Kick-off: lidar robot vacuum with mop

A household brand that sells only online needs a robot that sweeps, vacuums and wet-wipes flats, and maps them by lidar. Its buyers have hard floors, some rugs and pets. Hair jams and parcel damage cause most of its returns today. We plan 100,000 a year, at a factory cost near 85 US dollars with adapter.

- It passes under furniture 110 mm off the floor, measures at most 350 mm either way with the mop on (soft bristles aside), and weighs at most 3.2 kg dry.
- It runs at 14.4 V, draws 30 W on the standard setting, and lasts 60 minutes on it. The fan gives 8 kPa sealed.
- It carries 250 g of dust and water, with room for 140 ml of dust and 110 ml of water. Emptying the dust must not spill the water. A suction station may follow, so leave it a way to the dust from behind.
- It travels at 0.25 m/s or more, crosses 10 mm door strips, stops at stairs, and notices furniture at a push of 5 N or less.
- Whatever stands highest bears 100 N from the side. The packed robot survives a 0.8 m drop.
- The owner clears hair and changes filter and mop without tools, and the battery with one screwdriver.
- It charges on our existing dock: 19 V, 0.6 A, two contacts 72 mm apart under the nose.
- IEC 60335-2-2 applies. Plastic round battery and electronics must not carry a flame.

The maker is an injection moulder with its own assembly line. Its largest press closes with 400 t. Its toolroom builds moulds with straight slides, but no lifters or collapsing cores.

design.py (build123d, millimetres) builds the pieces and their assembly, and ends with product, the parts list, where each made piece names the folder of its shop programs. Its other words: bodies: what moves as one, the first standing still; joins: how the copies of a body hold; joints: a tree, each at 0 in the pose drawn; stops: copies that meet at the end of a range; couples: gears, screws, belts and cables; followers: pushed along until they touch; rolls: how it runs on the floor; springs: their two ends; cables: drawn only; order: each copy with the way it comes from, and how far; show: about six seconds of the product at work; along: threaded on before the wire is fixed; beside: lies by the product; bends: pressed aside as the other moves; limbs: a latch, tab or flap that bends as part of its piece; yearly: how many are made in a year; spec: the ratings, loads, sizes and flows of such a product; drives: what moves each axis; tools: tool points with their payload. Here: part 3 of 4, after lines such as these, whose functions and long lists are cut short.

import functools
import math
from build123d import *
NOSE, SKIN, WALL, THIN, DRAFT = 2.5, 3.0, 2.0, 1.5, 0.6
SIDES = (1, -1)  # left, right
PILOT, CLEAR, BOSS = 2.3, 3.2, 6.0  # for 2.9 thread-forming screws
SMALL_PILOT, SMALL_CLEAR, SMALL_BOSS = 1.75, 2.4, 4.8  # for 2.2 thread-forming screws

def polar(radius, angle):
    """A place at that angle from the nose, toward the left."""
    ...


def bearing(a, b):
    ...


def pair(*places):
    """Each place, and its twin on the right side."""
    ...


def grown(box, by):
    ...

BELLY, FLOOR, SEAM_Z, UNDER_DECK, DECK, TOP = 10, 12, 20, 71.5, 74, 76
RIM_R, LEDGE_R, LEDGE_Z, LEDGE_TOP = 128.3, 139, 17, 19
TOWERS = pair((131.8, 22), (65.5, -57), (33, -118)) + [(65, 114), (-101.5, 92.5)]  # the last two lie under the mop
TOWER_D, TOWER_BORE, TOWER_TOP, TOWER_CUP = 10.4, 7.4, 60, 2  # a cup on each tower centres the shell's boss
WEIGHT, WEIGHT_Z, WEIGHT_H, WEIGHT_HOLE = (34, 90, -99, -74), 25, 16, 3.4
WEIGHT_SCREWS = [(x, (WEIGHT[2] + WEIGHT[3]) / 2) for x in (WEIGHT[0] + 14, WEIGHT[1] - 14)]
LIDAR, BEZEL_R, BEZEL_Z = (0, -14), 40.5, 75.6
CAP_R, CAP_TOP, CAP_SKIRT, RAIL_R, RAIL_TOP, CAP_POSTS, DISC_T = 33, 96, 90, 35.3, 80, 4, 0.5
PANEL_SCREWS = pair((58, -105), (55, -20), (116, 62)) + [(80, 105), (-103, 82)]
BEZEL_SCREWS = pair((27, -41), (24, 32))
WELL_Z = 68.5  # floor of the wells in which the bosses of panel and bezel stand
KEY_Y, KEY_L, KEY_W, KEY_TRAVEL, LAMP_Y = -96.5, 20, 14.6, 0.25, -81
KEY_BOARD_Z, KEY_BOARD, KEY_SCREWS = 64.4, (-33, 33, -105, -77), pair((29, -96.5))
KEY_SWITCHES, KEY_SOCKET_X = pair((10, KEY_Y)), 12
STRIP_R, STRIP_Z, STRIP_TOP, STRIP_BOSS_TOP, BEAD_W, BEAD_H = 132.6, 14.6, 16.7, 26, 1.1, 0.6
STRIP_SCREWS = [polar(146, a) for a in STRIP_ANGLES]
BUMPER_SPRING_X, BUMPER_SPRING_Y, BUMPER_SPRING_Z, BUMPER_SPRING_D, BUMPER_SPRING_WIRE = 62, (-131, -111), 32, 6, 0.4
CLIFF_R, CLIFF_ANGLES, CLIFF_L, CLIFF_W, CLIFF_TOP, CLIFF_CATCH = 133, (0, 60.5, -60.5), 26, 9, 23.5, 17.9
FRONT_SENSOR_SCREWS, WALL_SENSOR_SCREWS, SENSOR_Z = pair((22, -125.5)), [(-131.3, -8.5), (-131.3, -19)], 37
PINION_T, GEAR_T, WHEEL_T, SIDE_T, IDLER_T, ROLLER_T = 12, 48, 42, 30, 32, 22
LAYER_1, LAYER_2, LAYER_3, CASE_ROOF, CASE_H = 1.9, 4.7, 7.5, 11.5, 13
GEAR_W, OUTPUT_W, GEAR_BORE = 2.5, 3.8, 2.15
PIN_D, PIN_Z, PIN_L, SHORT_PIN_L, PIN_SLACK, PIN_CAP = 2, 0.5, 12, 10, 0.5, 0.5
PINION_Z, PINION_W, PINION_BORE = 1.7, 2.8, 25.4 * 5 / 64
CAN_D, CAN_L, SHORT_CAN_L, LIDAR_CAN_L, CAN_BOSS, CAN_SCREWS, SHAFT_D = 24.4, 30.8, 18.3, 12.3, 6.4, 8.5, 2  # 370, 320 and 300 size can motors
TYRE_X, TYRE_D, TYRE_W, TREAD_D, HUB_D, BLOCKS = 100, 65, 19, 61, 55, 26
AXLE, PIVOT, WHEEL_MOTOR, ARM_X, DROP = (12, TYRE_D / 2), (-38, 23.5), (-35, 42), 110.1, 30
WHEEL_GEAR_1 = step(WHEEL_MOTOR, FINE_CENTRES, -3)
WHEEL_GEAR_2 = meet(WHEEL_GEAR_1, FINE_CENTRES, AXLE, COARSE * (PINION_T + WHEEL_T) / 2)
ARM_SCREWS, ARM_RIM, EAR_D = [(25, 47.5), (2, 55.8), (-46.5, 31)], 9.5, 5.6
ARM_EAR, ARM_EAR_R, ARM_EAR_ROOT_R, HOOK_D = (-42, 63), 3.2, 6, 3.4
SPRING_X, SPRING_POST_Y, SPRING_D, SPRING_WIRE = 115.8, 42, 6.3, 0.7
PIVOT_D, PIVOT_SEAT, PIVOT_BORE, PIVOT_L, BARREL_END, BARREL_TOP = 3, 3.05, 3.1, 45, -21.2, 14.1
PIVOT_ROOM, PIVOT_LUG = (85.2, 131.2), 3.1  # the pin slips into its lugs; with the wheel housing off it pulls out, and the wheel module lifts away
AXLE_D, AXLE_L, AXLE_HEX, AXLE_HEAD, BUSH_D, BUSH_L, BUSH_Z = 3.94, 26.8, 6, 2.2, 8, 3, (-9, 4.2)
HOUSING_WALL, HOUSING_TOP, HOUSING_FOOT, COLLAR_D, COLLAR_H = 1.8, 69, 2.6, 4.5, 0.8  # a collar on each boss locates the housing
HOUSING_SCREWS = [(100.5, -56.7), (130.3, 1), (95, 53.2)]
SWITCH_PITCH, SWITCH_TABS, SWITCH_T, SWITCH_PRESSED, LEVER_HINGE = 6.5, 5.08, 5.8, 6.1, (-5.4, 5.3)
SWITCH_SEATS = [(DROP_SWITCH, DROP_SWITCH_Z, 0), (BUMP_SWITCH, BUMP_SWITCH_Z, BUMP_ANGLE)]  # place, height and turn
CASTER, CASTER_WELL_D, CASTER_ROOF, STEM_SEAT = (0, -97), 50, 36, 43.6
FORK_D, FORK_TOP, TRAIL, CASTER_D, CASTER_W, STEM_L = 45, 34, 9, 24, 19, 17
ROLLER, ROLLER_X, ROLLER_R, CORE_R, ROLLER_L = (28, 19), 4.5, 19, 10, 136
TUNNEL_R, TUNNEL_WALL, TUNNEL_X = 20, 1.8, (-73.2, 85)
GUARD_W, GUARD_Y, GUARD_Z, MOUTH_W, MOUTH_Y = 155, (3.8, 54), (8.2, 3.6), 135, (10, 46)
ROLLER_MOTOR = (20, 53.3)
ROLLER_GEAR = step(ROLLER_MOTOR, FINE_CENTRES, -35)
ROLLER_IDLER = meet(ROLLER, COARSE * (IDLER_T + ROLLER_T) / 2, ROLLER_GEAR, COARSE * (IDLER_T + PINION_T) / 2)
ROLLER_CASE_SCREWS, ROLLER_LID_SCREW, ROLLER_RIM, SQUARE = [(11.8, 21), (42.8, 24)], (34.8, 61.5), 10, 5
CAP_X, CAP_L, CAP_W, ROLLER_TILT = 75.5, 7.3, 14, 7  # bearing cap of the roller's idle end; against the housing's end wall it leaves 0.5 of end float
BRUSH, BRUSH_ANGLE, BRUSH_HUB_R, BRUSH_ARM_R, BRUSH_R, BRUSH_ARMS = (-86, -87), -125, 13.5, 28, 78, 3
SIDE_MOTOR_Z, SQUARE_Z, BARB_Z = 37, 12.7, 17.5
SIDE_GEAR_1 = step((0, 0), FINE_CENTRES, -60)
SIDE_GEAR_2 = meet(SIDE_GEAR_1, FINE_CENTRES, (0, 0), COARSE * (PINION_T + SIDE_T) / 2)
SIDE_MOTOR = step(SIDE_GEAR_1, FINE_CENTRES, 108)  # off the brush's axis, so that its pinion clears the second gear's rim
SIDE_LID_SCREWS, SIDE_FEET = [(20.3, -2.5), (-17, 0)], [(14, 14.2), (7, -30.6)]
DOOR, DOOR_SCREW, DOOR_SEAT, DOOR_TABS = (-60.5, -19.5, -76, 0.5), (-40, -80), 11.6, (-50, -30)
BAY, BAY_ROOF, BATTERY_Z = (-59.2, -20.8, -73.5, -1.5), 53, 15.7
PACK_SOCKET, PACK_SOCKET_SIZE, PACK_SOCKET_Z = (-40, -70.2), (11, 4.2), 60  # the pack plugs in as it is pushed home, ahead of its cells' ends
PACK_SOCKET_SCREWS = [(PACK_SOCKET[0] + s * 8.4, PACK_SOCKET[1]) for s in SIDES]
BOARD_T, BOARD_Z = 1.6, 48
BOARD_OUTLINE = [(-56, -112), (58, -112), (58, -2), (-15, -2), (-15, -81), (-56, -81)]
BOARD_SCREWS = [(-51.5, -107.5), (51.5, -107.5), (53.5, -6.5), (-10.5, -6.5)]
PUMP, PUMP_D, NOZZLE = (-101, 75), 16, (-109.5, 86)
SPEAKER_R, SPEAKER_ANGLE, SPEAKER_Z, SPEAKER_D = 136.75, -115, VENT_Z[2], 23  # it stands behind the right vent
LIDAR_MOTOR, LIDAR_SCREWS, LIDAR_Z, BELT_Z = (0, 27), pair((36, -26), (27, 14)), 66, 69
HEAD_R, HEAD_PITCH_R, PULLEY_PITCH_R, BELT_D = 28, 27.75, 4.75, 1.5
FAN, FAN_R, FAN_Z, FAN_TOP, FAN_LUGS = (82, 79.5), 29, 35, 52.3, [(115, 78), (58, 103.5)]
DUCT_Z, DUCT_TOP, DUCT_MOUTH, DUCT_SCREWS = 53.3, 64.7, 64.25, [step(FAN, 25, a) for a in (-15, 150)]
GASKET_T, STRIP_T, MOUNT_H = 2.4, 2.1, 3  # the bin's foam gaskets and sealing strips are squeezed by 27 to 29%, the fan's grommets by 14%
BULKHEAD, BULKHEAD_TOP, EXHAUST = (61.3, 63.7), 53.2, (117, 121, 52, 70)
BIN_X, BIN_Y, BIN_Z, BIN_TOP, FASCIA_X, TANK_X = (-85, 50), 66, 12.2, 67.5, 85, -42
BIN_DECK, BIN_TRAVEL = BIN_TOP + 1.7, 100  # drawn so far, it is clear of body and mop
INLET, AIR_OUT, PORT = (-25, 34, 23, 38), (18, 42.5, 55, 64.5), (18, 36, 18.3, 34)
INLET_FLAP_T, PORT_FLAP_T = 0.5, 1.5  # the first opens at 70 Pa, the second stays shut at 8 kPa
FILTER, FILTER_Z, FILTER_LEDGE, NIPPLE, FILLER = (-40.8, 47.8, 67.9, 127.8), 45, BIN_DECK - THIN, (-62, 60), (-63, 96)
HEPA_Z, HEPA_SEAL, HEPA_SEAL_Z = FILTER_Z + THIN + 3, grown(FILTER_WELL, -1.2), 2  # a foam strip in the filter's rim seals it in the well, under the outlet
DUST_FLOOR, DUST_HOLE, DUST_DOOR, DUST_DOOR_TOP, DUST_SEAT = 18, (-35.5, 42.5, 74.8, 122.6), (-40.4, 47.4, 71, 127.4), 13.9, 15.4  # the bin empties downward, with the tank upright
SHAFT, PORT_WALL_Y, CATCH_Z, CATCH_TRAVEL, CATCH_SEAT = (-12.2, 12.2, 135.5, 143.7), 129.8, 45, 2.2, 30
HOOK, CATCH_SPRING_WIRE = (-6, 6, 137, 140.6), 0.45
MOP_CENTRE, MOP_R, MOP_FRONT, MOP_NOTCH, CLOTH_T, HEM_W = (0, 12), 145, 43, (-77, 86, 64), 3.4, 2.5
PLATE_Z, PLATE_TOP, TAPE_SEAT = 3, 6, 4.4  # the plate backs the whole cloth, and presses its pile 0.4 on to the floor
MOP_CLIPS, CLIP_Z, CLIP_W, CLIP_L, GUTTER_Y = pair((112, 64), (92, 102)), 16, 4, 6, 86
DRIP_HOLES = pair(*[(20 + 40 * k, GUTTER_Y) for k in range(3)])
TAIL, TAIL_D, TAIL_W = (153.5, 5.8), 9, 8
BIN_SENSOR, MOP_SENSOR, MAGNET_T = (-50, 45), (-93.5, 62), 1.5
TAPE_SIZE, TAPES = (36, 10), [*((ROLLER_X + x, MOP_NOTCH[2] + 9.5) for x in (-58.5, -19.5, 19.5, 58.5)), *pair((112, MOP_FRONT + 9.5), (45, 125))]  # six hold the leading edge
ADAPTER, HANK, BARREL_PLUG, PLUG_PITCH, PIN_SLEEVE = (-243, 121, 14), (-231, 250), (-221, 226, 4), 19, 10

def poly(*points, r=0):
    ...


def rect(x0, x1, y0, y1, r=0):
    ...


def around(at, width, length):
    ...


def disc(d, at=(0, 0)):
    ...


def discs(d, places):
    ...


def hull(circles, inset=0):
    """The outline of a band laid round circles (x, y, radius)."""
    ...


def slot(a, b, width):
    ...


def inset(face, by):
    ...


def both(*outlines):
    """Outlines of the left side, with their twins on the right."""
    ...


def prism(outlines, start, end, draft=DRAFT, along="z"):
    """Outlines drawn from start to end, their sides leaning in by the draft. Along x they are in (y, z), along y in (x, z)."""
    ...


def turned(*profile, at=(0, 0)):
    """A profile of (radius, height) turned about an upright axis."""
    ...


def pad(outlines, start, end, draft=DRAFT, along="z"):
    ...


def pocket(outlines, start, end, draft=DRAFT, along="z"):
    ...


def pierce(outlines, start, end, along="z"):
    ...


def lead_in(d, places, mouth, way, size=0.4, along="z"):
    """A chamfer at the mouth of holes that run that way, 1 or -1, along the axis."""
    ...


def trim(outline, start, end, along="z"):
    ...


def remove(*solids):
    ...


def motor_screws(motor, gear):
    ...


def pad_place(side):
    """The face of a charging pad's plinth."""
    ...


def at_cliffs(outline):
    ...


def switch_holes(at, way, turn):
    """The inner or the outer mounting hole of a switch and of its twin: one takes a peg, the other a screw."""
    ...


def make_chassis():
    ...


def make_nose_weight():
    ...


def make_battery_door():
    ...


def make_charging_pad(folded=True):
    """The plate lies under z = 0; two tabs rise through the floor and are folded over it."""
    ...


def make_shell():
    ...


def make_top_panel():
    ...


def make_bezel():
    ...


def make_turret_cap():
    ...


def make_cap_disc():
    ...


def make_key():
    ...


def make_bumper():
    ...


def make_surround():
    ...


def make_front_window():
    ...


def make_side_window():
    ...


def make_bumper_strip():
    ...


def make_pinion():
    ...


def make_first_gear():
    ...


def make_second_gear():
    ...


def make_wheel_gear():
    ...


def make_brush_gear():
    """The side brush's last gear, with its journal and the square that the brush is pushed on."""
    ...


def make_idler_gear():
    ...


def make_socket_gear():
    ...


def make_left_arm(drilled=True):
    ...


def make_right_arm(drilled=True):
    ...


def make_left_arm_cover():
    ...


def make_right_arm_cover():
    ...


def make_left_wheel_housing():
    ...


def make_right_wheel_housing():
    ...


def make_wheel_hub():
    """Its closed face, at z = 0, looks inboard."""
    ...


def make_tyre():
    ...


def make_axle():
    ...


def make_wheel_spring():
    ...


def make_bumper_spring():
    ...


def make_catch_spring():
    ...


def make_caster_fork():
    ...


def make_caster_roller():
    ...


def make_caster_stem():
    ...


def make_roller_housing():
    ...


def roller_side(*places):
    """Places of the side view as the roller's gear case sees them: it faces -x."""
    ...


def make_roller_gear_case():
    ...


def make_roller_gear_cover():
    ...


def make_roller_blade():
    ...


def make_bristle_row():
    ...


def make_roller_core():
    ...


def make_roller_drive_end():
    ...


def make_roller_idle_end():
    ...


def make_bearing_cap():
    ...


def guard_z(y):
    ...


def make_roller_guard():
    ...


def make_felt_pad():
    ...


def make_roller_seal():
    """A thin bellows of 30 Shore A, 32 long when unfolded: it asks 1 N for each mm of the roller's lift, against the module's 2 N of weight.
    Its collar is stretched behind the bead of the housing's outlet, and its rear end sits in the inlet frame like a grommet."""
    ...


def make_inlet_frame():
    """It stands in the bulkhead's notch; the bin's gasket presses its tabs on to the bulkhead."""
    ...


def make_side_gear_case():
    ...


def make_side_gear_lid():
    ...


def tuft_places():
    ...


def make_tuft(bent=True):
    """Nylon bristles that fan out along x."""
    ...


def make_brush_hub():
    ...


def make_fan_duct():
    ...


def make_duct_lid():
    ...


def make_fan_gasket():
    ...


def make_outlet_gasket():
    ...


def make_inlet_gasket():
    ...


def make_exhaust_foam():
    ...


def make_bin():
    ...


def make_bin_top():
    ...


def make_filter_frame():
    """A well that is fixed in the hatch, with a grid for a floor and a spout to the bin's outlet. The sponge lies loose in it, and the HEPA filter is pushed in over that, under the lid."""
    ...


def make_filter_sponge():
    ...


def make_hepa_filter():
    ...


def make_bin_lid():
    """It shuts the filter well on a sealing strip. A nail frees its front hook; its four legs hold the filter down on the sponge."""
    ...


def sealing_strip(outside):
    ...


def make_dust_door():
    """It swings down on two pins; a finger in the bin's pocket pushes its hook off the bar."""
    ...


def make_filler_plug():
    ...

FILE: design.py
def make_bin_catch():
    x0, x1, y0, y1 = SHAFT[0] + 0.45, SHAFT[1] - 0.45, SHAFT[2] + 0.4, SHAFT[3] - 0.4
    with BuildPart() as catch:
        pad(rect(x0, x1, CATCH_Z, BIN_TOP, r=1), y1, y0, 0, "y")
        pocket(rect(x0 + 1.7, x1 - 1.7, CATCH_Z + 2.5, BIN_TOP - 1.8, r=1), y1, y0 + 1.7, 1, "y")
        pad(poly((HOOK[2], BIN_TOP), (HOOK[3], BIN_TOP), (HOOK[3], UNDER_DECK + 1.6), (HOOK[3] - 1, UNDER_DECK + 1.6), (HOOK[2], UNDER_DECK - 0.6)), HOOK[0], HOOK[1], 0, "x")
        pad(disc(3.8, (0, (y0 + y1) / 2)), CATCH_Z, CATCH_Z - 3, 3)
    return catch.part


def flap(hole, thickness):
    with BuildPart() as sheet:
        extrude(rect(hole[0] - 2, hole[1] + 2, hole[2] - 1.4, hole[3] + 5.5, r=1), thickness)
    return sheet.part


def make_inlet_flap():
    return flap(INLET, INLET_FLAP_T)


def make_port_flap():
    return flap(PORT, PORT_FLAP_T)


def make_tank_socket():
    """Its groove sits in the bulkhead; the 3.4 hose is pushed into one end, and the tank's nipple through a narrow lip in the other."""
    a, b = BULKHEAD[0] + 0.45, BULKHEAD[1] - 0.45
    with BuildPart() as socket:
        add(turned((1.5, 54), (2.8, 54), (2.9, 57.5), (4.6, 58.5), (4.6, a), (3.53, a), (3.53, b), (4.6, b), (4.6, BIN_Y - 0.5), (3, BIN_Y - 0.5), (2.2, BIN_Y - 1.6), (2.2, BIN_Y - 2.2), (2.55, BIN_Y - 2.7), (2.5, 59.3), (1.5, 58)))
    return socket.part


# Mop


@functools.cache
def mop_outline(margin=0):
    x0, x1, notch = MOP_NOTCH[0] - margin, MOP_NOTCH[1] + margin, MOP_NOTCH[2] + margin
    face = ((disc(2 * (MOP_R - margin), MOP_CENTRE) & rect(-150, 150, MOP_FRONT + margin, 170)) - poly((x0 - 3, 30), (x1 + 3, 30), (x1 - 2, notch), (x0 + 2, notch))).faces()[0]
    face = face.fillet_2d(7 - margin, [v for v in face.vertices() if v.Y < notch - 1])
    return face.fillet_2d(5 + margin, [v for v in face.vertices() if abs(v.Y - notch) < 0.01])


def tail_notch(more=0):
    return rect(-12 - more, 12 + more, TAIL[0] - 4.5 - more, 170, r=2 + more)


def make_mop_cloth():
    with BuildPart() as cloth:
        extrude(mop_outline(HEM_W) - tail_notch(HEM_W), CLOTH_T, dir=(0, 0, 1))
    return cloth.part


def make_mop_binding():
    with BuildPart() as binding:
        pad(mop_outline() - tail_notch(), 0, CLOTH_T + 0.4, 0)
        pierce(mop_outline(HEM_W) - tail_notch(HEM_W), 0, 5)
    return binding.part


def make_tape():
    with BuildPart() as tape:
        extrude(rect(*around((0, 0), *TAPE_SIZE), r=1), (TAPE_SEAT - CLOTH_T) / 2)
    return tape.part


def tail_pin_seat():
    return prism(disc(PIN_D, TAIL) + rect(TAIL[0] - 0.8, TAIL[0] + 0.8, 0, TAIL[1]), -7.2, 7.2, 0, "x")


def clip_windows():
    return [rect(*around((x, y + s * (CLIP_L / 2 + 0.65)), CLIP_W + 0.4, 1.6)) for x, y in MOP_CLIPS for s in SIDES]


def make_mop_plate():
    """Each of the four clips is two hooks back to back, ramped both ways: it holds 6 N, and comes off by hand."""
    out = CLIP_L / 2
    hook = [(out - 1.5, PLATE_Z), (out - 0.15, PLATE_Z), (out, CLIP_Z - 0.1), (out + 0.65, CLIP_Z + 0.55), (out + 0.65, CLIP_Z + 0.9), (out - 0.4, CLIP_Z + 3), (out - 1.25, CLIP_Z + 3)]
    with BuildPart() as plate:
        pad(mop_outline(HEM_W + 0.1), PLATE_Z, BELLY, 1)
        pocket(mop_outline(HEM_W + 1.7), BELLY, PLATE_TOP, 1)
        pad([rect(x - 0.7, x + 0.7, GUTTER_Y + 3, MOP_CENTRE[1] + math.sqrt((MOP_R - 3.6) ** 2 - x * x)) for x in (-82, -60, -30, 30, 60, 82)], PLATE_TOP, BELLY)
        pad(rect(-113, 113, GUTTER_Y - 4, GUTTER_Y + 4, r=3), PLATE_TOP, BELLY - 0.5, 1)  # the pump floods this gutter with 2 ml at a time
        pocket(rect(-111.6, 111.6, GUTTER_Y - 2.6, GUTTER_Y + 2.6, r=2), BELLY, PLATE_TOP, 1)
        pierce([rect(*grown(around(at, *TAPE_SIZE), 0.3), r=1.3) for at in TAPES], PLATE_Z, TAPE_SEAT)
        pierce(discs(1, DRIP_HOLES), 0, BELLY)  # the cloth lies against these, and draws the water through
        pierce(clip_windows(), 0, BELLY)
        for x, y in MOP_CLIPS:
            pad([poly(*[(y + s * u, z) for u, z in hook]) for s in SIDES], x - CLIP_W / 2, x + CLIP_W / 2, 0, "x")
        pad(rect(-9, 9, TAIL[0] - 7, TAIL[0] + 3, r=1), PLATE_Z, BELLY - 1.5, 1)
        pierce(tail_notch(HEM_W + 0.1), 0, CLOTH_T + 0.5)  # room for the cloth's binding
        pierce(rect(-TAIL_W / 2 - 0.3, TAIL_W / 2 + 0.3, TAIL[0] - TAIL_D / 2 - 0.6, 170), 0, BELLY)
        remove(*tail_pin_seat())
    return plate.part


def make_tail_roller():
    with BuildPart() as roller:
        add(turned((GEAR_BORE / 2, -TAIL_W / 2), (TAIL_D / 2 - 0.5, -TAIL_W / 2), (TAIL_D / 2, 0), (TAIL_D / 2 - 0.5, TAIL_W / 2), (GEAR_BORE / 2, TAIL_W / 2)))
    return roller.part


# Boards


def make_main_board():
    with BuildPart() as board:
        extrude(poly(*BOARD_OUTLINE, r=2), BOARD_T)
        pierce(discs(CLEAR, BOARD_SCREWS), 0, BOARD_T)
    return board.part


def make_key_board():
    with BuildPart() as board:
        extrude(rect(*KEY_BOARD, r=2), BOARD_T)
        pierce(discs(SMALL_CLEAR, KEY_SCREWS), 0, BOARD_T)
    return board.part


# Bought parts


def pan_screw(d, length, head, high, point):
    with BuildPart() as screw:
        add(turned((0, high), (head * 0.33, high), (head / 2, high * 0.55), (head / 2, 0), (d / 2, 0), (d / 2, point - length), (max(d / 2 - point / 2, 0.2), -length), (0, -length)))
        pierce([rect(*around((0, 0), head / 2, d / 5)), rect(*around((0, 0), d / 5, head / 2))], high * 0.4, high)
    return screw.part


def make_screw():
    return pan_screw(2.9, 9.5, 5.5, 2.4, 2.3)


def make_small_screw():
    return pan_screw(2.2, 6.5, 4.2, 1.8, 1.8)


def make_long_screw():
    return pan_screw(2.2, 16, 4.2, 1.8, 1.8)


def make_switch_screw():
    return pan_screw(1.9, 9.5, 3.6, 1.6, 1.5)


def make_weight_screw():
    return pan_screw(2.9, 22, 5.5, 2.4, 2.3)


def make_motor_screw():  # bought with a locking patch
    return pan_screw(2, 4, 4, 1.6, 0.25)


def dowel(d, length):
    with BuildPart() as pin:
        Cylinder(d / 2, length, align=(Align.CENTER, Align.CENTER, Align.MIN))
        chamfer(pin.edges().filter_by(GeomType.CIRCLE), d / 10)
    return pin.part


def bush(bore, outside, length):
    with BuildPart() as ring:
        extrude(disc(outside) - disc(bore), length)
    return ring.part


def can_motor(length):
    """The face is at z = 0 and the can under it; its two M2 holes lie along y."""
    with BuildPart() as can:
        pad(disc(CAN_D), 0, -length, 0)
        fillet(can.edges().filter_by(GeomType.CIRCLE), 0.8)
        pad(disc(CAN_BOSS), 0, THIN, 0)
        pad([rect(*around((0, s * 8.5), 2, 0.5)) for s in SIDES], -length, -length - 2.5, 0)
        pierce(disc(SHAFT_D + 0.04), -length, THIN)
        pierce(discs(2, [(0, s * CAN_SCREWS) for s in SIDES]), -3.5, 0)
    return can.part


def motor_shaft(length, tail):  # knurled to 2.1 under the pinion
    with BuildPart() as shaft:
        pad(disc(SHAFT_D), PINION_Z + PINION_W, -length - tail, 0)
    return shaft.part


def make_encoder_board():
    with BuildPart() as board:
        extrude(disc(20.6) - disc(4), 1.2)
        pierce([rect(*around((0, s * 8.5), 2.1, 0.6)) for s in SIDES], 0, 1.2)
        pad(rect(5.3, 7, -2, 2), 0, -3.5, 0)  # Hall sensor
        pad(rect(-9.2, -5.3, -4.5, 4.5), 0, -4.5, 0)  # socket
    return board.part


def make_switch_case():
    """A 13 x 6 microswitch lying on z = 0; its lever is at +y."""
    with BuildPart() as case:
        pad(rect(-6.4, 6.4, -1.5, 5, r=0.4), 0, SWITCH_T, 0)
        pad([rect(x - 0.25, x + 0.25, -5, -1.5) for x in (-SWITCH_TABS, 0, SWITCH_TABS)], SWITCH_T / 2 - 0.6, SWITCH_T / 2 + 0.6, 0)
        pierce(discs(2, pair((SWITCH_PITCH / 2, 0))), 0, SWITCH_T)
        pierce([disc(1.3, LEVER_HINGE), rect(-2.75, -0.25, 2.2, 5)], SWITCH_T / 2 - 1.7, SWITCH_T / 2 + 1.7)
    return case.part


def make_switch_lever():
    blade = Pos(*LEVER_HINGE) * Rot(0, 0, 12.5) * rect(0, 10.8, -0.15, 0.15)
    with BuildPart() as lever:
        pad([disc(1.2, LEVER_HINGE), blade], SWITCH_T / 2 - 1.6, SWITCH_T / 2 + 1.6, 0)
        pad(rect(-2.3, -0.7, 4, 6.05), SWITCH_T / 2 - 0.8, SWITCH_T / 2 + 0.8, 0)
    return lever.part


def make_tact_switch():
    with BuildPart() as body:
        pad(rect(-3, 3, -3, 3), 0, 3.5, 0)
        pad([rect(-4.5, 4.5, y - 0.35, y + 0.35) for y in (-2.25, 2.25)], 0, 0.3, 0)
        pierce(disc(3.7), 2.2, 3.5)
    return body.part


def make_tact_button():
    with BuildPart() as button:
        pad(disc(3.5), 2.2 + KEY_TRAVEL, 5, 0)
    return button.part


def make_cliff_sensor():
    with BuildPart() as sensor:
        pad(rect(*around((0, 0), CLIFF_L - 0.2, CLIFF_W - 0.2), r=1.5), LEDGE_Z, CLIFF_TOP - 1.5, 0)
        pad(both(poly((CLIFF_L / 2 - 0.2, LEDGE_Z), (CLIFF_L / 2 + 0.55, CLIFF_CATCH - 0.3), (CLIFF_L / 2 + 0.55, CLIFF_CATCH - 0.03), (CLIFF_L / 2 - 0.2, CLIFF_CATCH - 0.03))), -2.7, 2.7, 0, "y")
        pierce(both(rect(CLIFF_L / 2 - 1.6, CLIFF_L / 2 - 0.8, -3.2, 3.2), *[rect(CLIFF_L / 2 - 1.6, CLIFF_L / 2, y, y + 0.5) for y in (-3.2, 2.7)]), LEDGE_Z, CLIFF_TOP - 1.5)
        pad([rect(*around((0, 0), CLIFF_L - 0.2, CLIFF_W - 0.2), r=1.5), rect(*around((0, 0), CLIFF_L - 7, CLIFF_W + 2), r=1)], CLIFF_TOP - 1.5, CLIFF_TOP, 0)
        pocket(discs(5.4, pair((6, 0))), LEDGE_Z, LEDGE_Z + 2.5, 8)
        pad(discs(3.8, pair((6, 0))), LEDGE_Z + 2.5, LEDGE_Z + 0.8, 25)
    return sensor.part


def make_front_sensor():
    with BuildPart() as sensor:
        pad(rect(-27, 27, -139, -129.5, r=1.5), SENSOR_Z, SENSOR_Z + 19, 0)
        pad([slot(at, (at[0], -133), 7) for at in FRONT_SENSOR_SCREWS], SENSOR_Z, SENSOR_Z + WALL, 0)
        pierce(discs(CLEAR, FRONT_SENSOR_SCREWS), SENSOR_Z, SENSOR_Z + WALL)
        pocket(discs(6, [(x, SENSOR_Z + 10) for x in (-20, -7, 7, 20)]), -139, -136, 10, "y")
    return sensor.part


def make_wall_sensor():
    with BuildPart() as sensor:
        pad(rect(-139.4, -134.3, -28, -14, r=1.5), SENSOR_Z, SENSOR_Z + 19, 0)
        pad(slot(*WALL_SENSOR_SCREWS, 6.4) + rect(-136, -131, -22, -15), SENSOR_Z, SENSOR_Z + WALL, 0)
        pierce(discs(CLEAR, WALL_SENSOR_SCREWS), SENSOR_Z, SENSOR_Z + WALL)
        pocket(discs(5, [(-21, SENSOR_Z + z) for z in (6, 14)]), -139.4, -137, 10, "x")
    return sensor.part


def make_hall_sensor():
    with BuildPart() as sensor:
        pad(rect(-3.5, 3.5, -3, 3, r=0.5), 0, 2.5, 0)
    return sensor.part


def make_lidar_base():
    with BuildPart() as base:
        pad(hull([(*LIDAR, 32), (*LIDAR_MOTOR, 15)]), LIDAR_Z, LIDAR_Z - WALL, 0)
        pad(disc(58, LIDAR) & rect(-30, 30, -45, 14), LIDAR_Z, LIDAR_Z - 7.5, 0)
        pad([slot(at, LIDAR, 7) for at in LIDAR_SCREWS], LIDAR_Z, LIDAR_Z - THIN, 0)
        pad(discs(7, LIDAR_SCREWS), LIDAR_Z, LIDAR_Z + 1, 0)
        pocket(discs(SMALL_BOSS + 0.7, LIDAR_SCREWS), LIDAR_Z + 1, LIDAR_Z, 20)  # cups that centre it on the shell's bosses
        pierce(disc(31.97, LIDAR), LIDAR_Z - 7, LIDAR_Z)
        lead_in(32, [LIDAR], LIDAR_Z, -1, 0.5)
        pierce([disc(27, LIDAR), disc(10.6, LIDAR_MOTOR), *discs(2.2, motor_screws(LIDAR_MOTOR, LIDAR)), *discs(SMALL_CLEAR, LIDAR_SCREWS)], 50, LIDAR_Z)
    return base.part


def belt_groove(pitch_r):
    remove(Solid.make_torus(pitch_r, BELT_D / 2, Plane((0, 0, BELT_Z))))


def make_lidar_head():
    with BuildPart() as head:
        add(turned((7, LIDAR_Z - 7), (10.01, LIDAR_Z - 7), (10.01, LIDAR_Z), (11.5, LIDAR_Z), (11.5, LIDAR_Z + 1), (HEAD_R, LIDAR_Z + 1), (HEAD_R, CAP_TOP - 5.5), (HEAD_R - 2, CAP_TOP - 4), (0, CAP_TOP - 4), (0, LIDAR_Z + 2), (7, LIDAR_Z + 2)))
        belt_groove(HEAD_PITCH_R)
        pierce([disc(6, (-12, 85)), disc(8, (10, 85))], -HEAD_R, -19, "y")  # laser and lens
    return head.part


def make_lidar_pulley():
    with BuildPart() as pulley:
        pad(disc(SHAFT_D), LIDAR_Z - 12.8, BELT_Z, 0)
        pad(disc(2 * PULLEY_PITCH_R + 0.5), BELT_Z - 1.8, BELT_Z + 1.8, 0)
        belt_groove(PULLEY_PITCH_R)
    return pulley.part


def make_lidar_belt():
    path = hull([(*LIDAR, HEAD_PITCH_R), (*LIDAR_MOTOR, PULLEY_PITCH_R)]).outer_wire()
    with BuildPart() as belt:
        with BuildSketch(Plane(path @ 0, z_dir=path % 0)):
            Circle(BELT_D / 2)
        sweep(path=path)
    return belt.part


def make_blower():
    snout = (FAN[0], EXHAUST[1], EXHAUST[2] - 1.3, EXHAUST[3] + 1.3)
    with BuildPart() as blower:
        pad([disc(2 * FAN_R, FAN), rect(*snout)], FAN_Z - 0.8, FAN_TOP, 0)
        pad(disc(30, FAN), FAN_Z, FAN_Z - 13, 3)  # motor and its driver
        pad([slot(at, FAN, 8.4) for at in FAN_LUGS], FAN_Z + 0.75, FAN_Z + 2.25, 0)
        pierce([disc(45, FAN), rect(FAN[0], EXHAUST[1], EXHAUST[2], EXHAUST[3])], FAN_Z + 0.5, FAN_TOP - 1)
        pierce(disc(28, FAN), FAN_TOP - 2, FAN_TOP)
        pierce(disc(3.05, FAN), FAN_Z - 11, FAN_Z + 1)
        pierce(discs(5.4, FAN_LUGS), FAN_Z, FAN_Z + 3)
        pierce(discs(SMALL_PILOT, DUCT_SCREWS), FAN_TOP - 5, FAN_TOP)
    return blower.part


def make_impeller():
    blades = 9
    with BuildPart() as impeller:
        pad(disc(3), FAN_Z - 10.8, FAN_Z + 2, 0)
        add(turned((0, FAN_Z + 1.5), (21, FAN_Z + 1.5), (21, FAN_Z + 2.5), (6, FAN_Z + 3), (2, FAN_Z + 9), (0, FAN_Z + 9)))
        pad([Rot(0, 0, 360 * k / blades) * poly((9, 0), (15.5, 7), (16, 13.3), (15.1, 13.4), (14.6, 7.3), (8.4, 0.7)) for k in range(blades)], FAN_Z + 2, FAN_TOP - 2.8, 0)
        pad(disc(42) - disc(27), FAN_TOP - 3, FAN_TOP - 2, 0)
    return impeller.part


def make_fan_grommet():
    with BuildPart() as grommet:
        add(turned((2, 0), (3.5, 0), (3.5, 1), (2.7, 1), (2.7, 2.5), (3.5, 2.5), (3.5, 3.5), (2, 3.5)))
    return grommet.part


def make_battery():
    """Four 18650 cells, two by two, in a sleeve; their protection board stands across the front end."""
    with BuildPart() as pack:
        pad(rect(-18.5, 18.5, 0, 37, r=9.2), -35.5, 35.5, 0, "y")
        pierce(rect(*grown(around((0, PACK_SOCKET[1] - (BAY[2] + BAY[3]) / 2), *PACK_SOCKET_SIZE), 0.25)), 32.5, 37)  # its contacts, on that board
    return pack.part


def make_pack_socket():
    with BuildPart() as socket:
        pad(rect(*around(PACK_SOCKET, *PACK_SOCKET_SIZE)), BATTERY_Z + 33, PACK_SOCKET_Z + 4, 0)
        pad(slot(*PACK_SOCKET_SCREWS, 5), PACK_SOCKET_Z, PACK_SOCKET_Z + THIN, 0)
        pierce(discs(SMALL_CLEAR, PACK_SOCKET_SCREWS), PACK_SOCKET_Z, PACK_SOCKET_Z + THIN)
    return socket.part


def make_speaker():
    with BuildPart() as speaker:
        add(turned((0, 0), (SPEAKER_D / 2, 0), (SPEAKER_D / 2, 5.5), (SPEAKER_D / 2 - 1.5, 5.5), (4, 3), (0, 4)))
    return speaker.part


def make_pump():
    with BuildPart() as pump:
        pad(disc(PUMP_D), 0, 20, 0)
        pad(rect(*around((0, 0), PUMP_D - 1, PUMP_D - 1), r=4), 20, 32, 0)
        pad(discs(3, [(0, s * 4) for s in SIDES]), 32, 37, 0)
    return pump.part


def make_tank_valve():
    """A spring holds it shut against 500 mm of water; only the pump's suction opens it. Its spigot points to -z, its barb for the dip tube to +z."""
    with BuildPart() as valve:
        add(turned((0.8, -4.5), (1.25, -4.5), (1.44, -4), (1.44, 0), (3.2, 0), (3.2, 9), (1.2, 9), (1.1, 13), (0.8, 13)))
    return valve.part


def make_vent_valve():
    """It lets air in as the pump draws, and no water out."""
    with BuildPart() as valve:
        add(turned((0.9, 1.6), (1.7, 1.6), (1.7, 0), (2.6, 0), (2.6, -0.8), (1.7, -0.8), (1.7, -5), (0, -5), (0, -2), (0.9, -1)))
        trim(poly((-3, 2), (-3, -1.5), (-1.7, -1.6), (-0.3, -5), (0.3, -5), (1.7, -1.6), (3, -1.5), (3, 2)), -3, 3, "x")
    return valve.part


def make_adapter():
    """It lies on its side; the nose and pins are a Europlug's (EN 50075)."""
    with BuildPart() as adapter:
        case = rect(-18, 36, -14, 14, r=3)
        pad(case, 0, -25, 0, "x")
        fillet(adapter.edges().group_by(Axis.X)[0], 2)
        pierce(case - inset(case, 0.4), -8.3, -7.7, "x")  # the seam of its halves
        pad(poly((-17.6, 0), (-11, -6.9), (11, -6.9), (17.6, 0), (11, 6.9), (-11, 6.9), r=1), 0, 18, 0, "x")
        pad(discs(3.8, pair((PLUG_PITCH / 2, 0))), 18, 18 + PIN_SLEEVE, 0, "x")
        pad(disc(6, (-4, 0)), 36, 46, 5, "y")
    return adapter.part


def make_barrel_plug():
    """A 5.5 x 2.1 DC plug; its cord enters at z = 0."""
    with BuildPart() as plug:
        add(turned((0, 0), (2.2, 0), (3, 7), (4, 8), (4, 19), (2.75, 19), (2.75, 28.5), (1.05, 28.5), (1.05, 20), (0, 20)))
    return plug.part


def make_adapter_pin():
    return dowel(4, 19 - PIN_SLEEVE)


# Places


def at(place, z=0, turn=0):
    return Pos(place[0], place[1], z) * Rot(0, 0, turn)


def from_below(place, z):
    return at(place, z) * Rot(180, 0, 0)


def facing(side, x):
    """A frame at that x whose z points out of that side of the robot, and whose y points up."""
    return Plane((side * x, 0, 0), (0, side, 0), (side, 0, 0)).location


def rearward(x, y, z):
    return Pos(x, y, z) * Rot(-90, 0, 0)


def in_mesh(stages, last):
    """How far each gear of a train is turned so that its teeth mesh with the next; a stage is (place, teeth driven, teeth driving)."""
    turns = [last]
    for (b, driven, _), (a, _, driving) in zip(stages[::-1], stages[-2::-1]):
        way = bearing(b, a)
        turns.insert(0, way + 180 + 180 / driving - (turns[0] - way) * driven / driving)
    return turns


def gear_train(frame, motor, gears, last=0):
    """The places of a motor and of what it turns, in a gear case's frame; a gear is (place, teeth driven, teeth driving, height)."""
    turns = in_mesh([(motor, 0, PINION_T), *[g[:3] for g in gears]], last)
    return {
        "motor": frame * at(motor, 0, bearing(motor, gears[0][0])),
        "pinion": frame * at(motor, PINION_Z, turns[0]),
        "screws": [frame * at(p, THIN) for p in motor_screws(motor, gears[0][0])],
        "pins": [frame * at(g[0], PIN_Z) for g in gears[:2]],
        "gears": [frame * at(g[0], g[3], turn) for g, turn in zip(gears, turns[1:])],
    }


def wheel_train(side):
    motor, first, second, axle = [(side * y, z) for y, z in (WHEEL_MOTOR, WHEEL_GEAR_1, WHEEL_GEAR_2, AXLE)]
    return gear_train(facing(side, ARM_X), motor, [(first, GEAR_T, PINION_T, LAYER_1), (second, GEAR_T, PINION_T, LAYER_2), (axle, WHEEL_T, 0, LAYER_3)])


def on_arm(side, place, height):
    return facing(side, ARM_X) * at((side * place[0], place[1]), height)


def on_roller(x, side=1):
    return facing(side, side * x) * at((side * ROLLER[0], ROLLER[1]))


def switch_place(centre, z, turn, side):
    """A microswitch whose lever faces the nose, or is turned so far toward its flank; the lever's tip points away from the middle."""
    return at((side * centre[0], centre[1]), z, side * turn) * (Pos(0, 0, SWITCH_T) * Rot(180, 0, 0) if side > 0 else Rot(0, 0, 180))


def point(place, *local):
    return [round(v, 3) for v in (place * Pos(*(local or (0, 0, 0)))).position]


def way_of(place, *local):
    return [round(v, 4) for v in (place * Pos(*local)).position - place.position]


ROLLER_CASE = facing(-1, -TUNNEL_X[0])
SIDE_CASE = from_below(BRUSH, SIDE_MOTOR_Z)
WHEEL_TRAINS = [wheel_train(s) for s in SIDES]
SIDE_TRAIN = gear_train(SIDE_CASE, SIDE_MOTOR, [(SIDE_GEAR_1, GEAR_T, PINION_T, LAYER_1), (SIDE_GEAR_2, GEAR_T, PINION_T, LAYER_2), ((0, 0), SIDE_T, 0, LAYER_3)], -BRUSH_ANGLE)
ROLLER_TRAIN = gear_train(ROLLER_CASE, *roller_side(ROLLER_MOTOR), [(*roller_side(ROLLER_GEAR), GEAR_T, PINION_T, LAYER_1), (*roller_side(ROLLER_IDLER), IDLER_T, IDLER_T, LAYER_2), (*roller_side(ROLLER), ROLLER_T, 0, LAYER_2)])
TRAINS = [*WHEEL_TRAINS, SIDE_TRAIN, ROLLER_TRAIN]
SWITCHES = [switch_place(*seat, s) for seat in SWITCH_SEATS for s in SIDES]
BRUSH_PLACE = at(BRUSH, 0, BRUSH_ANGLE)
ROLLER_PLACE = Pos(ROLLER_X, *ROLLER)
LIDAR_MOTOR_PLACE = at(LIDAR_MOTOR, LIDAR_Z - WALL, 90)
CATCH_Y = (SHAFT[2] + SHAFT[3]) / 2


if __name__ == "__main__":
    screw, small_screw, long_screw, motor_screw = make_screw(), make_small_screw(), make_long_screw(), make_motor_screw()
    can, pinion, first_gear, second_gear, gear_pin = can_motor(CAN_L), make_pinion(), make_first_gear(), make_second_gear(), dowel(PIN_D, PIN_L)
    wheel_shaft, wheel_gear, axle, axle_bush, hub, tyre = motor_shaft(CAN_L, 5), make_wheel_gear(), make_axle(), bush(4, BUSH_D, BUSH_L), make_wheel_hub(), make_tyre()
    encoder, magnet, pivot_pin, wheel_spring, bumper_spring = make_encoder_board(), bush(SHAFT_D - 0.03, 9, 2.5), dowel(PIVOT_D, PIVOT_L), make_wheel_spring(), make_bumper_spring()
    switch_case, lever, key, tact, tact_button = make_switch_case(), make_switch_lever(), make_key(), make_tact_switch(), make_tact_button()
    blade, bristles, felt, tuft, tape = make_roller_blade(), make_bristle_row(), make_felt_pad(), make_tuft(), make_tape()
    charging_pad, cliff_sensor, grommet, adapter_pin = make_charging_pad(), make_cliff_sensor(), make_fan_grommet(), make_adapter_pin()
    hall_sensor, presence_magnet, switch_screw, fan_sleeve, weight_screw = make_hall_sensor(), dowel(6, MAGNET_T), make_switch_screw(), bush(3.1, 4, MOUNT_H), make_weight_screw()
    short_pin, socket_gear = dowel(PIN_D, SHORT_PIN_L), ROLLER_TRAIN["gears"][2]
    guard_slope = math.degrees(math.atan2(GUARD_Z[1] - GUARD_Z[0], GUARD_Y[1] - GUARD_Y[0]))
    flap_lean = Pos(0, BIN_Y + 1.7, BIN_TOP) * Rot(0.5, 0, 0) * Pos(0, 0, -BIN_TOP)
    assembly = Compound(children=[
        make_chassis(),  # Chassis-1
        make_shell(),  # Shell-1
        make_top_panel(),  # Top panel-1
        make_bezel(),  # Bezel-1
        at(LIDAR) * make_turret_cap(),  # Turret cap-1
        at(LIDAR, CAP_TOP - DISC_T) * make_cap_disc(),  # Cap disc-1
        *[at((0, KEY_Y), 0, a) * at((0, -KEY_Y)) * key for a in (0, 180)],  # Key
        Pos(0, 0, KEY_BOARD_Z) * make_key_board(),  # Key board-1
        *[at(p, KEY_BOARD_Z + BOARD_T) * tact for p in KEY_SWITCHES],  # Key switch
        *[at(p, KEY_BOARD_Z + BOARD_T) * tact_button for p in KEY_SWITCHES],  # Key switch button
        Pos(0, 0, BOARD_Z) * make_main_board(),  # Main board-1
        Pos(0, 0, WEIGHT_Z) * make_nose_weight(),  # Nose weight-1
        make_battery_door(),  # Battery door-1
        Pos((BAY[0] + BAY[1]) / 2, (BAY[2] + BAY[3]) / 2, BATTERY_Z) * make_battery(),  # Battery-1
        make_pack_socket(),  # Pack socket-1
        *[pad_place(s) * charging_pad for s in SIDES],  # Charging pad
        *at_cliffs(cliff_sensor),  # Cliff sensor
        make_front_sensor(),  # Front sensor-1
        make_wall_sensor(),  # Wall sensor-1
        *[place * hall_sensor for place in (Pos(BIN_SENSOR[0], BULKHEAD[0] + 0.36, BIN_SENSOR[1]) * Rot(90 - DRAFT, 0, 0), at(MOP_SENSOR, FLOOR))],  # Hall sensor
        *[place * presence_magnet for place in (Pos(BIN_SENSOR[0], BIN_Y, BIN_SENSOR[1]) * Rot(90, 0, 0), at(MOP_SENSOR, PLATE_TOP))],  # Presence magnet
        at(polar(SPEAKER_R, SPEAKER_ANGLE), SPEAKER_Z, SPEAKER_ANGLE) * Rot(90 - DRAFT, 0, 0) * make_speaker(),  # Speaker-1
        at(PUMP, FLOOR) * make_pump(),  # Pump-1
        *[place * switch_case for place in SWITCHES],  # Microswitch
        *[place * lever for place in SWITCHES],  # Microswitch lever
        make_bumper(),  # Bumper-1
        make_bumper_strip(),  # Bumper strip-1
        make_surround(),  # Surround-1
        make_front_window(),  # Front window-1
        make_side_window(),  # Side window-1
        *[rearward(s * BUMPER_SPRING_X, BUMPER_SPRING_Y[0], BUMPER_SPRING_Z) * bumper_spring for s in SIDES],  # Bumper spring
        facing(1, ARM_X) * make_left_arm(),  # Left arm-1
        facing(-1, ARM_X) * make_right_arm(),  # Right arm-1
        facing(1, ARM_X) * make_left_arm_cover(),  # Left arm cover-1
        facing(-1, ARM_X) * make_right_arm_cover(),  # Right arm cover-1
        make_left_wheel_housing(),  # Left wheel housing-1
        make_right_wheel_housing(),  # Right wheel housing-1
        *[t["motor"] * can for t in WHEEL_TRAINS],  # Wheel motor
        *[t["motor"] * wheel_shaft for t in WHEEL_TRAINS],  # Wheel motor shaft
        *[t["motor"] * Pos(0, 0, -CAN_L - 1.2) * encoder for t in WHEEL_TRAINS],  # Encoder board
        *[t["motor"] * Pos(0, 0, -CAN_L - 4.7) * magnet for t in WHEEL_TRAINS],  # Encoder magnet
        *[t["pinion"] * pinion for t in TRAINS],  # Pinion
        *[place * motor_screw for t in TRAINS for place in t["screws"]],  # Motor screw
        *[at(p, LIDAR_Z) * motor_screw for p in motor_screws(LIDAR_MOTOR, LIDAR)],  # Motor screw
        *[place * gear_pin for t in TRAINS[:3] for place in t["pins"]],  # Gear pin
        *[place * short_pin for place in ROLLER_TRAIN["pins"]],  # Short gear pin
        *[t["gears"][0] * first_gear for t in TRAINS[:3]],  # First gear
        *[place * second_gear for place in [t["gears"][1] for t in TRAINS[:3]] + ROLLER_TRAIN["gears"][:1]],  # Second gear
        *[t["gears"][2] * wheel_gear for t in WHEEL_TRAINS],  # Wheel gear
        *[t["gears"][2] * Pos(0, 0, OUTPUT_W - AXLE_HEAD) * axle for t in WHEEL_TRAINS],  # Axle
        *[on_arm(s, AXLE, z) * axle_bush for s in SIDES for z in BUSH_Z],  # Axle bush
        *[on_arm(s, AXLE, TYRE_X - TYRE_W / 2 - ARM_X) * hub for s in SIDES],  # Wheel hub
        *[on_arm(s, AXLE, TYRE_X - TYRE_W / 2 - ARM_X) * tyre for s in SIDES],  # Tyre
        *[on_arm(s, PIVOT, (sum(PIVOT_ROOM) - PIVOT_L) / 2 - ARM_X) * pivot_pin for s in SIDES],  # Pivot pin
        *[rearward(s * SPRING_X, ARM_EAR[0] + HOOK_D / 2, ARM_EAR[1]) * wheel_spring for s in SIDES],  # Wheel spring

        at(CASTER) * make_caster_fork(),  # Caster fork-1
        at(CASTER, STEM_SEAT + 0.1) * make_caster_stem(),  # Caster stem-1
        facing(1, CASTER[0]) * at((CASTER[1] + TRAIL, CASTER_D / 2)) * make_caster_roller(),  # Caster roller-1
        facing(1, CASTER[0] - 14) * at((CASTER[1] + TRAIL, CASTER_D / 2)) * dowel(3, 28),  # Caster axle-1
        make_roller_housing(),  # Roller housing-1
        ROLLER_CASE * make_roller_gear_case(),  # Roller gear case-1
        ROLLER_CASE * make_roller_gear_cover(),  # Roller gear cover-1
        ROLLER_TRAIN["motor"] * can,  # Roller motor-1
        ROLLER_TRAIN["motor"] * motor_shaft(CAN_L, 0),  # Roller motor shaft-1
        ROLLER_TRAIN["gears"][1] * make_idler_gear(),  # Idler gear-1
        socket_gear * make_socket_gear(),  # Socket gear-1
        ROLLER_PLACE * make_roller_core(),  # Roller core-1
        *[ROLLER_PLACE * Rot(a, 0, 0) * blade for a in (0, 180)],  # Roller blade
        *[ROLLER_PLACE * Rot(a, 0, 0) * bristles for a in (90, 270)],  # Bristle row
        socket_gear * Pos(0, 0, TUNNEL_X[0] - ROLLER_X + ROLLER_L / 2 - LAYER_2) * make_roller_drive_end(),  # Roller drive end-1
        on_roller(ROLLER_X + ROLLER_L / 2) * make_roller_idle_end(),  # Roller idle end-1
        on_roller(ROLLER_X + ROLLER_L / 2 - 4.5) * dowel(3, 11),  # Roller stub-1
        on_roller(CAP_X) * make_bearing_cap(),  # Bearing cap-1
        on_roller(CAP_X) * bush(3.04, 6, 4),  # Roller bush-1
        make_roller_guard(),  # Roller guard-1
        *[Pos(ROLLER_X + s * 72, 35, guard_z(35)) * Rot(180 + guard_slope, 0, 0) * felt for s in SIDES],  # Felt pad
        make_roller_seal(),  # Roller seal-1
        make_inlet_frame(),  # Inlet frame-1
        SIDE_CASE * make_side_gear_case(),  # Side gear case-1
        SIDE_CASE * make_side_gear_lid(),  # Side gear lid-1
        SIDE_TRAIN["motor"] * can_motor(SHORT_CAN_L),  # Brush motor-1
        SIDE_TRAIN["motor"] * motor_shaft(SHORT_CAN_L, 0),  # Brush motor shaft-1
        SIDE_TRAIN["gears"][2] * make_brush_gear(),  # Brush gear-1
        BRUSH_PLACE * make_brush_hub(),  # Brush hub-1
        *[BRUSH_PLACE * place * tuft for place in tuft_places()],  # Tuft
        make_lidar_base(),  # Lidar base-1
        at(LIDAR) * make_lidar_head(),  # Lidar head-1
        at(LIDAR, LIDAR_Z - 7) * bush(20, 23.8, 7),  # Lidar bearing inner-1
        at(LIDAR, LIDAR_Z - 7) * bush(23.9, 32, 7),  # Lidar bearing outer-1
        LIDAR_MOTOR_PLACE * can_motor(LIDAR_CAN_L),  # Lidar motor-1
        at(LIDAR_MOTOR) * make_lidar_pulley(),  # Lidar pulley-1
        Pos(0, 0, BELT_Z) * make_lidar_belt(),  # Lidar belt-1
        make_blower(),  # Blower-1
        at(FAN) * make_impeller(),  # Impeller-1
        *[at(p, FAN_Z - 0.25) * grommet for p in FAN_LUGS],  # Fan grommet
        *[at(p, FAN_Z) * fan_sleeve for p in FAN_LUGS],  # Fan sleeve
        at(FAN, FAN_TOP - 0.25) * make_fan_gasket(),  # Fan gasket-1
        make_fan_duct(),  # Fan duct-1
        make_duct_lid(),  # Duct lid-1
        facing(1, EXHAUST[0]) * make_exhaust_foam(),  # Exhaust foam-1
        make_bin(),  # Bin-1
        make_bin_top(),  # Bin top-1
        make_filter_frame(),  # Filter frame-1
        Pos(0, 0, FILTER_Z + THIN) * make_filter_sponge(),  # Filter sponge-1
        Pos(0, 0, HEPA_Z) * make_hepa_filter(),  # HEPA filter-1
        Pos(0, 0, HEPA_Z + HEPA_SEAL_Z) * sealing_strip(HEPA_SEAL),  # Filter seal-1
        make_bin_lid(),  # Bin lid-1
        Pos(0, 0, BIN_DECK - STRIP_T) * sealing_strip(grown(FILTER, -1.6)),  # Lid seal-1
        make_dust_door(),  # Dust door-1
        Pos(0, 0, DUST_DOOR_TOP) * sealing_strip(grown(DUST_HOLE, 3.2)),  # Door seal-1
        rearward(NIPPLE[0], BIN_Y + 1.8, NIPPLE[1]) * make_tank_valve(),  # Tank valve-1
        at(FILLER, BIN_DECK) * make_vent_valve(),  # Vent valve-1
        at(FILLER, BIN_DECK, -90) * make_filler_plug(),  # Filler plug-1
        make_bin_catch(),  # Bin catch-1
        Pos(0, CATCH_Y, CATCH_SEAT) * make_catch_spring(),  # Catch spring-1
        Pos(0, BIN_Y) * Rot(90, 0, 0) * make_outlet_gasket(),  # Outlet gasket-1
        Pos(0, BIN_Y) * Rot(90, 0, 0) * make_inlet_gasket(),  # Inlet gasket-1
        flap_lean * Pos(0, INLET_FLAP_T) * Rot(90, 0, 0) * make_inlet_flap(),  # Inlet flap-1
        Pos(0, PORT_WALL_Y + 0.35 + PORT_FLAP_T) * Rot(90, 0, 0) * make_port_flap(),  # Port flap-1
        rearward(NIPPLE[0], 0, NIPPLE[1]) * make_tank_socket(),  # Tank socket-1
        make_mop_plate(),  # Mop plate-1
        make_mop_cloth(),  # Mop cloth-1
        make_mop_binding(),  # Mop binding-1
        *[at(p, (CLOTH_T + TAPE_SEAT) / 2) * tape for p in TAPES],  # Hook tape
        *[at(p, CLOTH_T) * tape for p in TAPES],  # Loop tape
        facing(1, 0) * at(TAIL) * make_tail_roller(),  # Tail roller-1
        facing(1, -7) * at(TAIL) * dowel(PIN_D, 14),  # Tail pin-1
        *[from_below(p, TOWER_TOP - WALL) * screw for p in TOWERS],  # Shell screw
        *[at(p, PIVOT[1] + HOUSING_FOOT) * screw for p in pair(*HOUSING_SCREWS)],  # Housing screw
        *[at(p, BOARD_Z + BOARD_T) * screw for p in BOARD_SCREWS],  # Board screw
        *[at(p, SENSOR_Z + WALL) * screw for p in FRONT_SENSOR_SCREWS + WALL_SENSOR_SCREWS],  # Sensor screw
        *[at(p, FAN_Z + MOUNT_H) * screw for p in FAN_LUGS],  # Fan screw
        from_below(DOOR_SCREW, DOOR_SEAT) * screw,  # Door screw-1
        *[at(p, PACK_SOCKET_Z + THIN) * small_screw for p in PACK_SOCKET_SCREWS],  # Socket screw
        *[at(p, z + SWITCH_T) * switch_screw for centre, z, turn in SWITCH_SEATS for p in switch_holes(centre, 1, turn)],  # Switch screw
        *[at(p, WEIGHT_Z + WEIGHT_H) * weight_screw for p in WEIGHT_SCREWS],  # Weight screw
        *[from_below(p, STRIP_TOP - 0.3) * small_screw for p in STRIP_SCREWS],  # Strip screw
        *[from_below(p, WELL_Z - THIN) * small_screw for p in PANEL_SCREWS + BEZEL_SCREWS],  # Panel screw
        *[from_below(p, LIDAR_Z - THIN) * small_screw for p in LIDAR_SCREWS],  # Lidar screw
        *[from_below(p, KEY_BOARD_Z) * small_screw for p in KEY_SCREWS],  # Key board screw
        *[on_arm(s, p, ARM_RIM + THIN) * small_screw for s in SIDES for p in ARM_SCREWS],  # Cover screw
        *[SIDE_CASE * from_below(p, 0) * small_screw for p in SIDE_LID_SCREWS],  # Side lid screw
        *[SIDE_CASE * from_below(p, CASE_ROOF) * small_screw for p in SIDE_FEET],  # Side foot screw
        *[at(p, DUCT_Z + 1) * small_screw for p in DUCT_SCREWS],  # Duct screw
        ROLLER_CASE * at(*roller_side(ROLLER_LID_SCREW), ROLLER_RIM + THIN) * small_screw,  # Roller cover screw-1
        *[ROLLER_CASE * at(p, ROLLER_RIM + THIN) * long_screw for p in roller_side(*ROLLER_CASE_SCREWS)],  # Roller case screw
        Pos(*ADAPTER) * make_adapter(),  # Adapter-1
        *[Pos(*ADAPTER) * facing(1, 18 + PIN_SLEEVE) * at((s * PLUG_PITCH / 2, 0)) * adapter_pin for s in SIDES],  # Adapter pin
        Pos(*BARREL_PLUG) * Rot(0, 0, 14) * Rot(90, 0, 0) * make_barrel_plug(),  # Barrel plug-1
    ])


def made(name, material, finish, **more):
    return {name: {"folder": name.lower().replace(" ", "_"), "material": material, "finish": finish, **more}}


def bought(name, sold_as, material=None, finish=None, grams=None, **more):
    given = {"material": material, "finish": finish, "grams": grams, **more}
    return {name: {"bought": sold_as, **{k: v for k, v in given.items() if v is not None}}}


def copies(name, *numbers):
    """Name-1 to Name-n, or Name-a to Name-b."""
    return [f"{name}-{k}" for k in range(numbers[0] if len(numbers) > 1 else 1, numbers[-1] + 1)]


def hinge(name, on, where, axis, moves=None, **more):
    return {"name": name, "type": "hinge", "on": on, "moves": moves or name, "at": list(where), "axis": list(axis), **more}


def slide(name, on, where, axis, travel, **more):
    return {"name": name, "type": "slide", "on": on, "moves": name, "at": list(where), "axis": list(axis), "range": [0, travel], **more}


def put(names, way, travel=60, **more):
    return {"put": names if isinstance(names, list) else [names], "from": list(way), "travel": travel, **more}


def first(*names):
    return {"put": list(names)}


def geared(follower, driver, ratio, *between):
    return {"follows": follower, "drive": driver, "ratio": ratio, "between": list(between)}


def flap_limb(name, copy, hole, y):
    """The air stream bends a flap back from its hole; its upper band is glued."""
    return {"name": name, "of": copy, "box": [[hole[0] - 3, hole[2] - 2, -1], [hole[1] + 3, hole[3] + 0.5, 2]], "at": [0, y, hole[3] + 0.5], "axis": [1, 0, 0], "range": [0, 50]}


UP, DOWN, LEFT, RIGHT, FRONT, REAR = (0, 0, 1), (0, 0, -1), (1, 0, 0), (-1, 0, 0), (0, -1, 0), (0, 1, 0)
HANDS = [(1, 1, "left", "Left"), (2, -1, "right", "Right")]
BLACK, MATT, COPPER, NATURAL = "#141517 plastic", "#1d1e20 plastic", "#b08962 paint", "#ece8dc plastic"
FINE_RATIO = GEAR_T / PINION_T
CAN_THREADS = [{"male": False, "d": 2, "pitch": 0.4, "from": [0, s * CAN_SCREWS, 0], "to": [0, s * CAN_SCREWS, -3.5]} for s in SIDES]
WHEEL_CAN = "brushed DC motor 370, 14.4 V 4 W, 5600 rpm, 4.5 mN m, stall 1.3 A, with rear shaft"
ROLLER_CAN = "brushed DC motor 370, 14.4 V 12 W, 11000 rpm, 8 mN m, stall 3.5 A"
BRUSH_CAN = "brushed DC motor 320, 14.4 V 1.6 W, 7000 rpm, 1.2 mN m, stall 0.5 A"
LIDAR_UNIT, LIDAR_CAN = "360 degree laser triangulation lidar, 5 V 0.35 A, coil and optical link, V0 housing", "brushed DC motor 300, 5 V, 2400 rpm, with belt pulley"
BLOWER = "brushless DC suction motor with impeller, volute and driver, 14.4 V 25 W, 52000 rpm, 8 kPa sealed, V0 housing"
SWITCH, TACT = "lever detector switch 12.8 x 5.8, 30 V 0.1 A", "tactile switch 6 x 6 x 5, surface mount, 1.6 N"
TAPE, MAINS = "hook and loop tape 36 x 10", "plug-in power adapter 19 V 0.6 A, Europlug"
SCREWS = {"TAPPING 2.9x9.5": ("Shell", "Housing", "Board", "Sensor", "Fan", "Door"), "TAPPING 2.9x22": ("Weight",), "TAPPING 2.2x16": ("Roller case",), "ISO7045 M2x4": ("Motor",), "TAPPING 1.9x9.5": ("Switch",),
          "TAPPING 2.2x6.5": ("Strip", "Panel", "Lidar", "Key board", "Cover", "Side lid", "Side foot", "Duct", "Roller cover", "Socket")}

PIECES = [
    *(made(n, "PC-ABS V0", BLACK) for n in ("Chassis", "Shell", "Battery door", "Roller housing", "Roller gear case", "Roller gear cover", "Side gear case", "Side gear lid")),  # they enclose the pack, the board and the motors
    *(made(n, "PC-ABS", BLACK) for n in ("Bumper", "Bumper strip", "Surround", "Roller guard", "Fan duct", "Duct lid", "Bin", "Bin top", "Bin lid", "Dust door", "Mop plate")),
    *(made(n, "PC-ABS", MATT) for n in ("Top panel", "Key")),
    *(made(n, "ABS", BLACK) for n in ("Inlet frame", "Wheel hub", "Roller core", "Roller drive end", "Roller idle end")),
    *(made(n, "PC-ABS", COPPER) for n in ("Bezel", "Turret cap")),
    *(made(f"{Hand} {n}", "PC-ABS V0", BLACK) for *_, Hand in HANDS for n in ("arm", "arm cover", "wheel housing")),
    *(made(n, "PC", "#18191c plastic") for n in ("Front window", "Side window")),
    *(made(n, "acetal (POM)", NATURAL) for n in ("First gear", "Wheel gear", "Brush gear", "Idler gear")),
    *(made(n, "PA6", NATURAL) for n in ("Second gear", "Socket gear")),
    *(made(n, "acetal (POM)", BLACK) for n in ("Caster fork", "Caster roller", "Bearing cap", "Bin catch", "Tail roller")),
    made("Filter frame", "PC-ABS", "grey plastic"),
    *(made(n, "TPU", "black rubber") for n in ("Tyre", "Brush hub", "Roller blade")),
    *(made(n, "rubber EPDM", "black rubber") for n in ("Inlet flap", "Port flap")),
    *(made(n, "silicone", "grey rubber") for n in ("Filler plug", "Tank socket", "Roller seal")),
    *(made(n, "foam", "dark grey foam") for n in ("Fan gasket", "Inlet gasket", "Outlet gasket", "Exhaust foam", "Filter sponge")),
    made("Felt pad", "felt", "#55554e felt"),
    made("Mop cloth", "fabric", "#b4b4aa fabric"),
    made("Cap disc", "aluminium 5052-H32", "#cfa37c paint"),
    made("Nose weight", "mild steel S235", "zinc steel"),
    made("Pinion", "brass C360", "brass"),
    made("Charging pad", "brass C260", "nickel", set=True),
    *(made(n, "cold-heading steel C10C", "nickel") for n in ("Axle", "Caster stem")),
    *(made(n, "stainless steel 304", "stainless steel") for n in ("Wheel spring", "Bumper spring", "Catch spring")),
    *(made(n, "FR4", "green") for n in ("Main board", "Key board")),
    *(bought(f"{n} screw", size, finish="blackened steel") for size, names in SCREWS.items() for n in names),
    bought("Gear pin", "ISO2338 2x12"), bought("Short gear pin", "ISO2338 2x10"), bought("Pivot pin", "ISO2338 3x45"), bought("Caster axle", "ISO2338 3x28"), bought("Roller stub", "ISO2338 3x11"), bought("Tail pin", "ISO2338 2x14"),
    bought("Axle bush", "sintered bronze bush 4 x 8 x 3", "sintered bronze", "bronze", 0.8), bought("Roller bush", "sintered bronze bush 3 x 6 x 4", "sintered bronze", "bronze", 0.6),
    bought("Wheel motor", WHEEL_CAN, "steel", "zinc steel", 51, threads=CAN_THREADS), bought("Wheel motor shaft", WHEEL_CAN, "steel", "steel", 1),
    bought("Roller motor", ROLLER_CAN, "steel", "zinc steel", 55, threads=CAN_THREADS), bought("Roller motor shaft", ROLLER_CAN, "steel", "steel", 1),
    bought("Brush motor", BRUSH_CAN, "steel", "zinc steel", 28, threads=CAN_THREADS), bought("Brush motor shaft", BRUSH_CAN, "steel", "steel", 0.6),
    bought("Encoder board", "Hall encoder board for a 370 motor, 3.3 V, with 5-way socket", "FR4", "green plastic", 1.5),
    bought("Encoder magnet", "eight-pole ferrite encoder disc 9 x 2 x 2.5", "ferrite", "dark grey plastic", 0.7),
    bought("Lidar base", LIDAR_UNIT, "ABS", BLACK, 55), bought("Lidar head", LIDAR_UNIT, "ABS", "#0a0a0b plastic", 60),
    bought("Lidar bearing inner", "BEARING 6804"), bought("Lidar bearing outer", "BEARING 6804"),
    bought("Lidar motor", LIDAR_CAN, "steel", "zinc steel", 21, threads=CAN_THREADS), bought("Lidar pulley", LIDAR_CAN, "brass", "brass", 2),
    bought("Lidar belt", "round drive belt 1.5 mm, endless, 183 long", "TPU", "black rubber", 0.4),
    bought("Blower", BLOWER, "PBT-GF30", "dark grey plastic", 130), bought("Impeller", BLOWER, "PBT-GF30", "grey plastic", 25),
    bought("Fan grommet", "rubber grommet 5.4 x 4 for a 1.5 lug", "rubber", "black rubber", 0.1), bought("Fan sleeve", "spacer sleeve 3.1 x 4 x 3", "brass", "nickel", 0.1),
    bought("Pack socket", "5-way blade socket for a battery pack, 6 A, with leads", "pbt", "black plastic", 2),
    bought("Battery", "lithium-ion pack 4S1P 18650, 14.4 V 2600 mAh, with protection board and thermistor", "steel", "blue plastic", 200),
    bought("Pump", "micro diaphragm water pump with anti-siphon valve, 5 V 0.2 A, 80 ml/min", "steel", "zinc steel", 18), bought("Speaker", "speaker 23 mm, 8 ohm 1 W", "steel", "black plastic", 5),
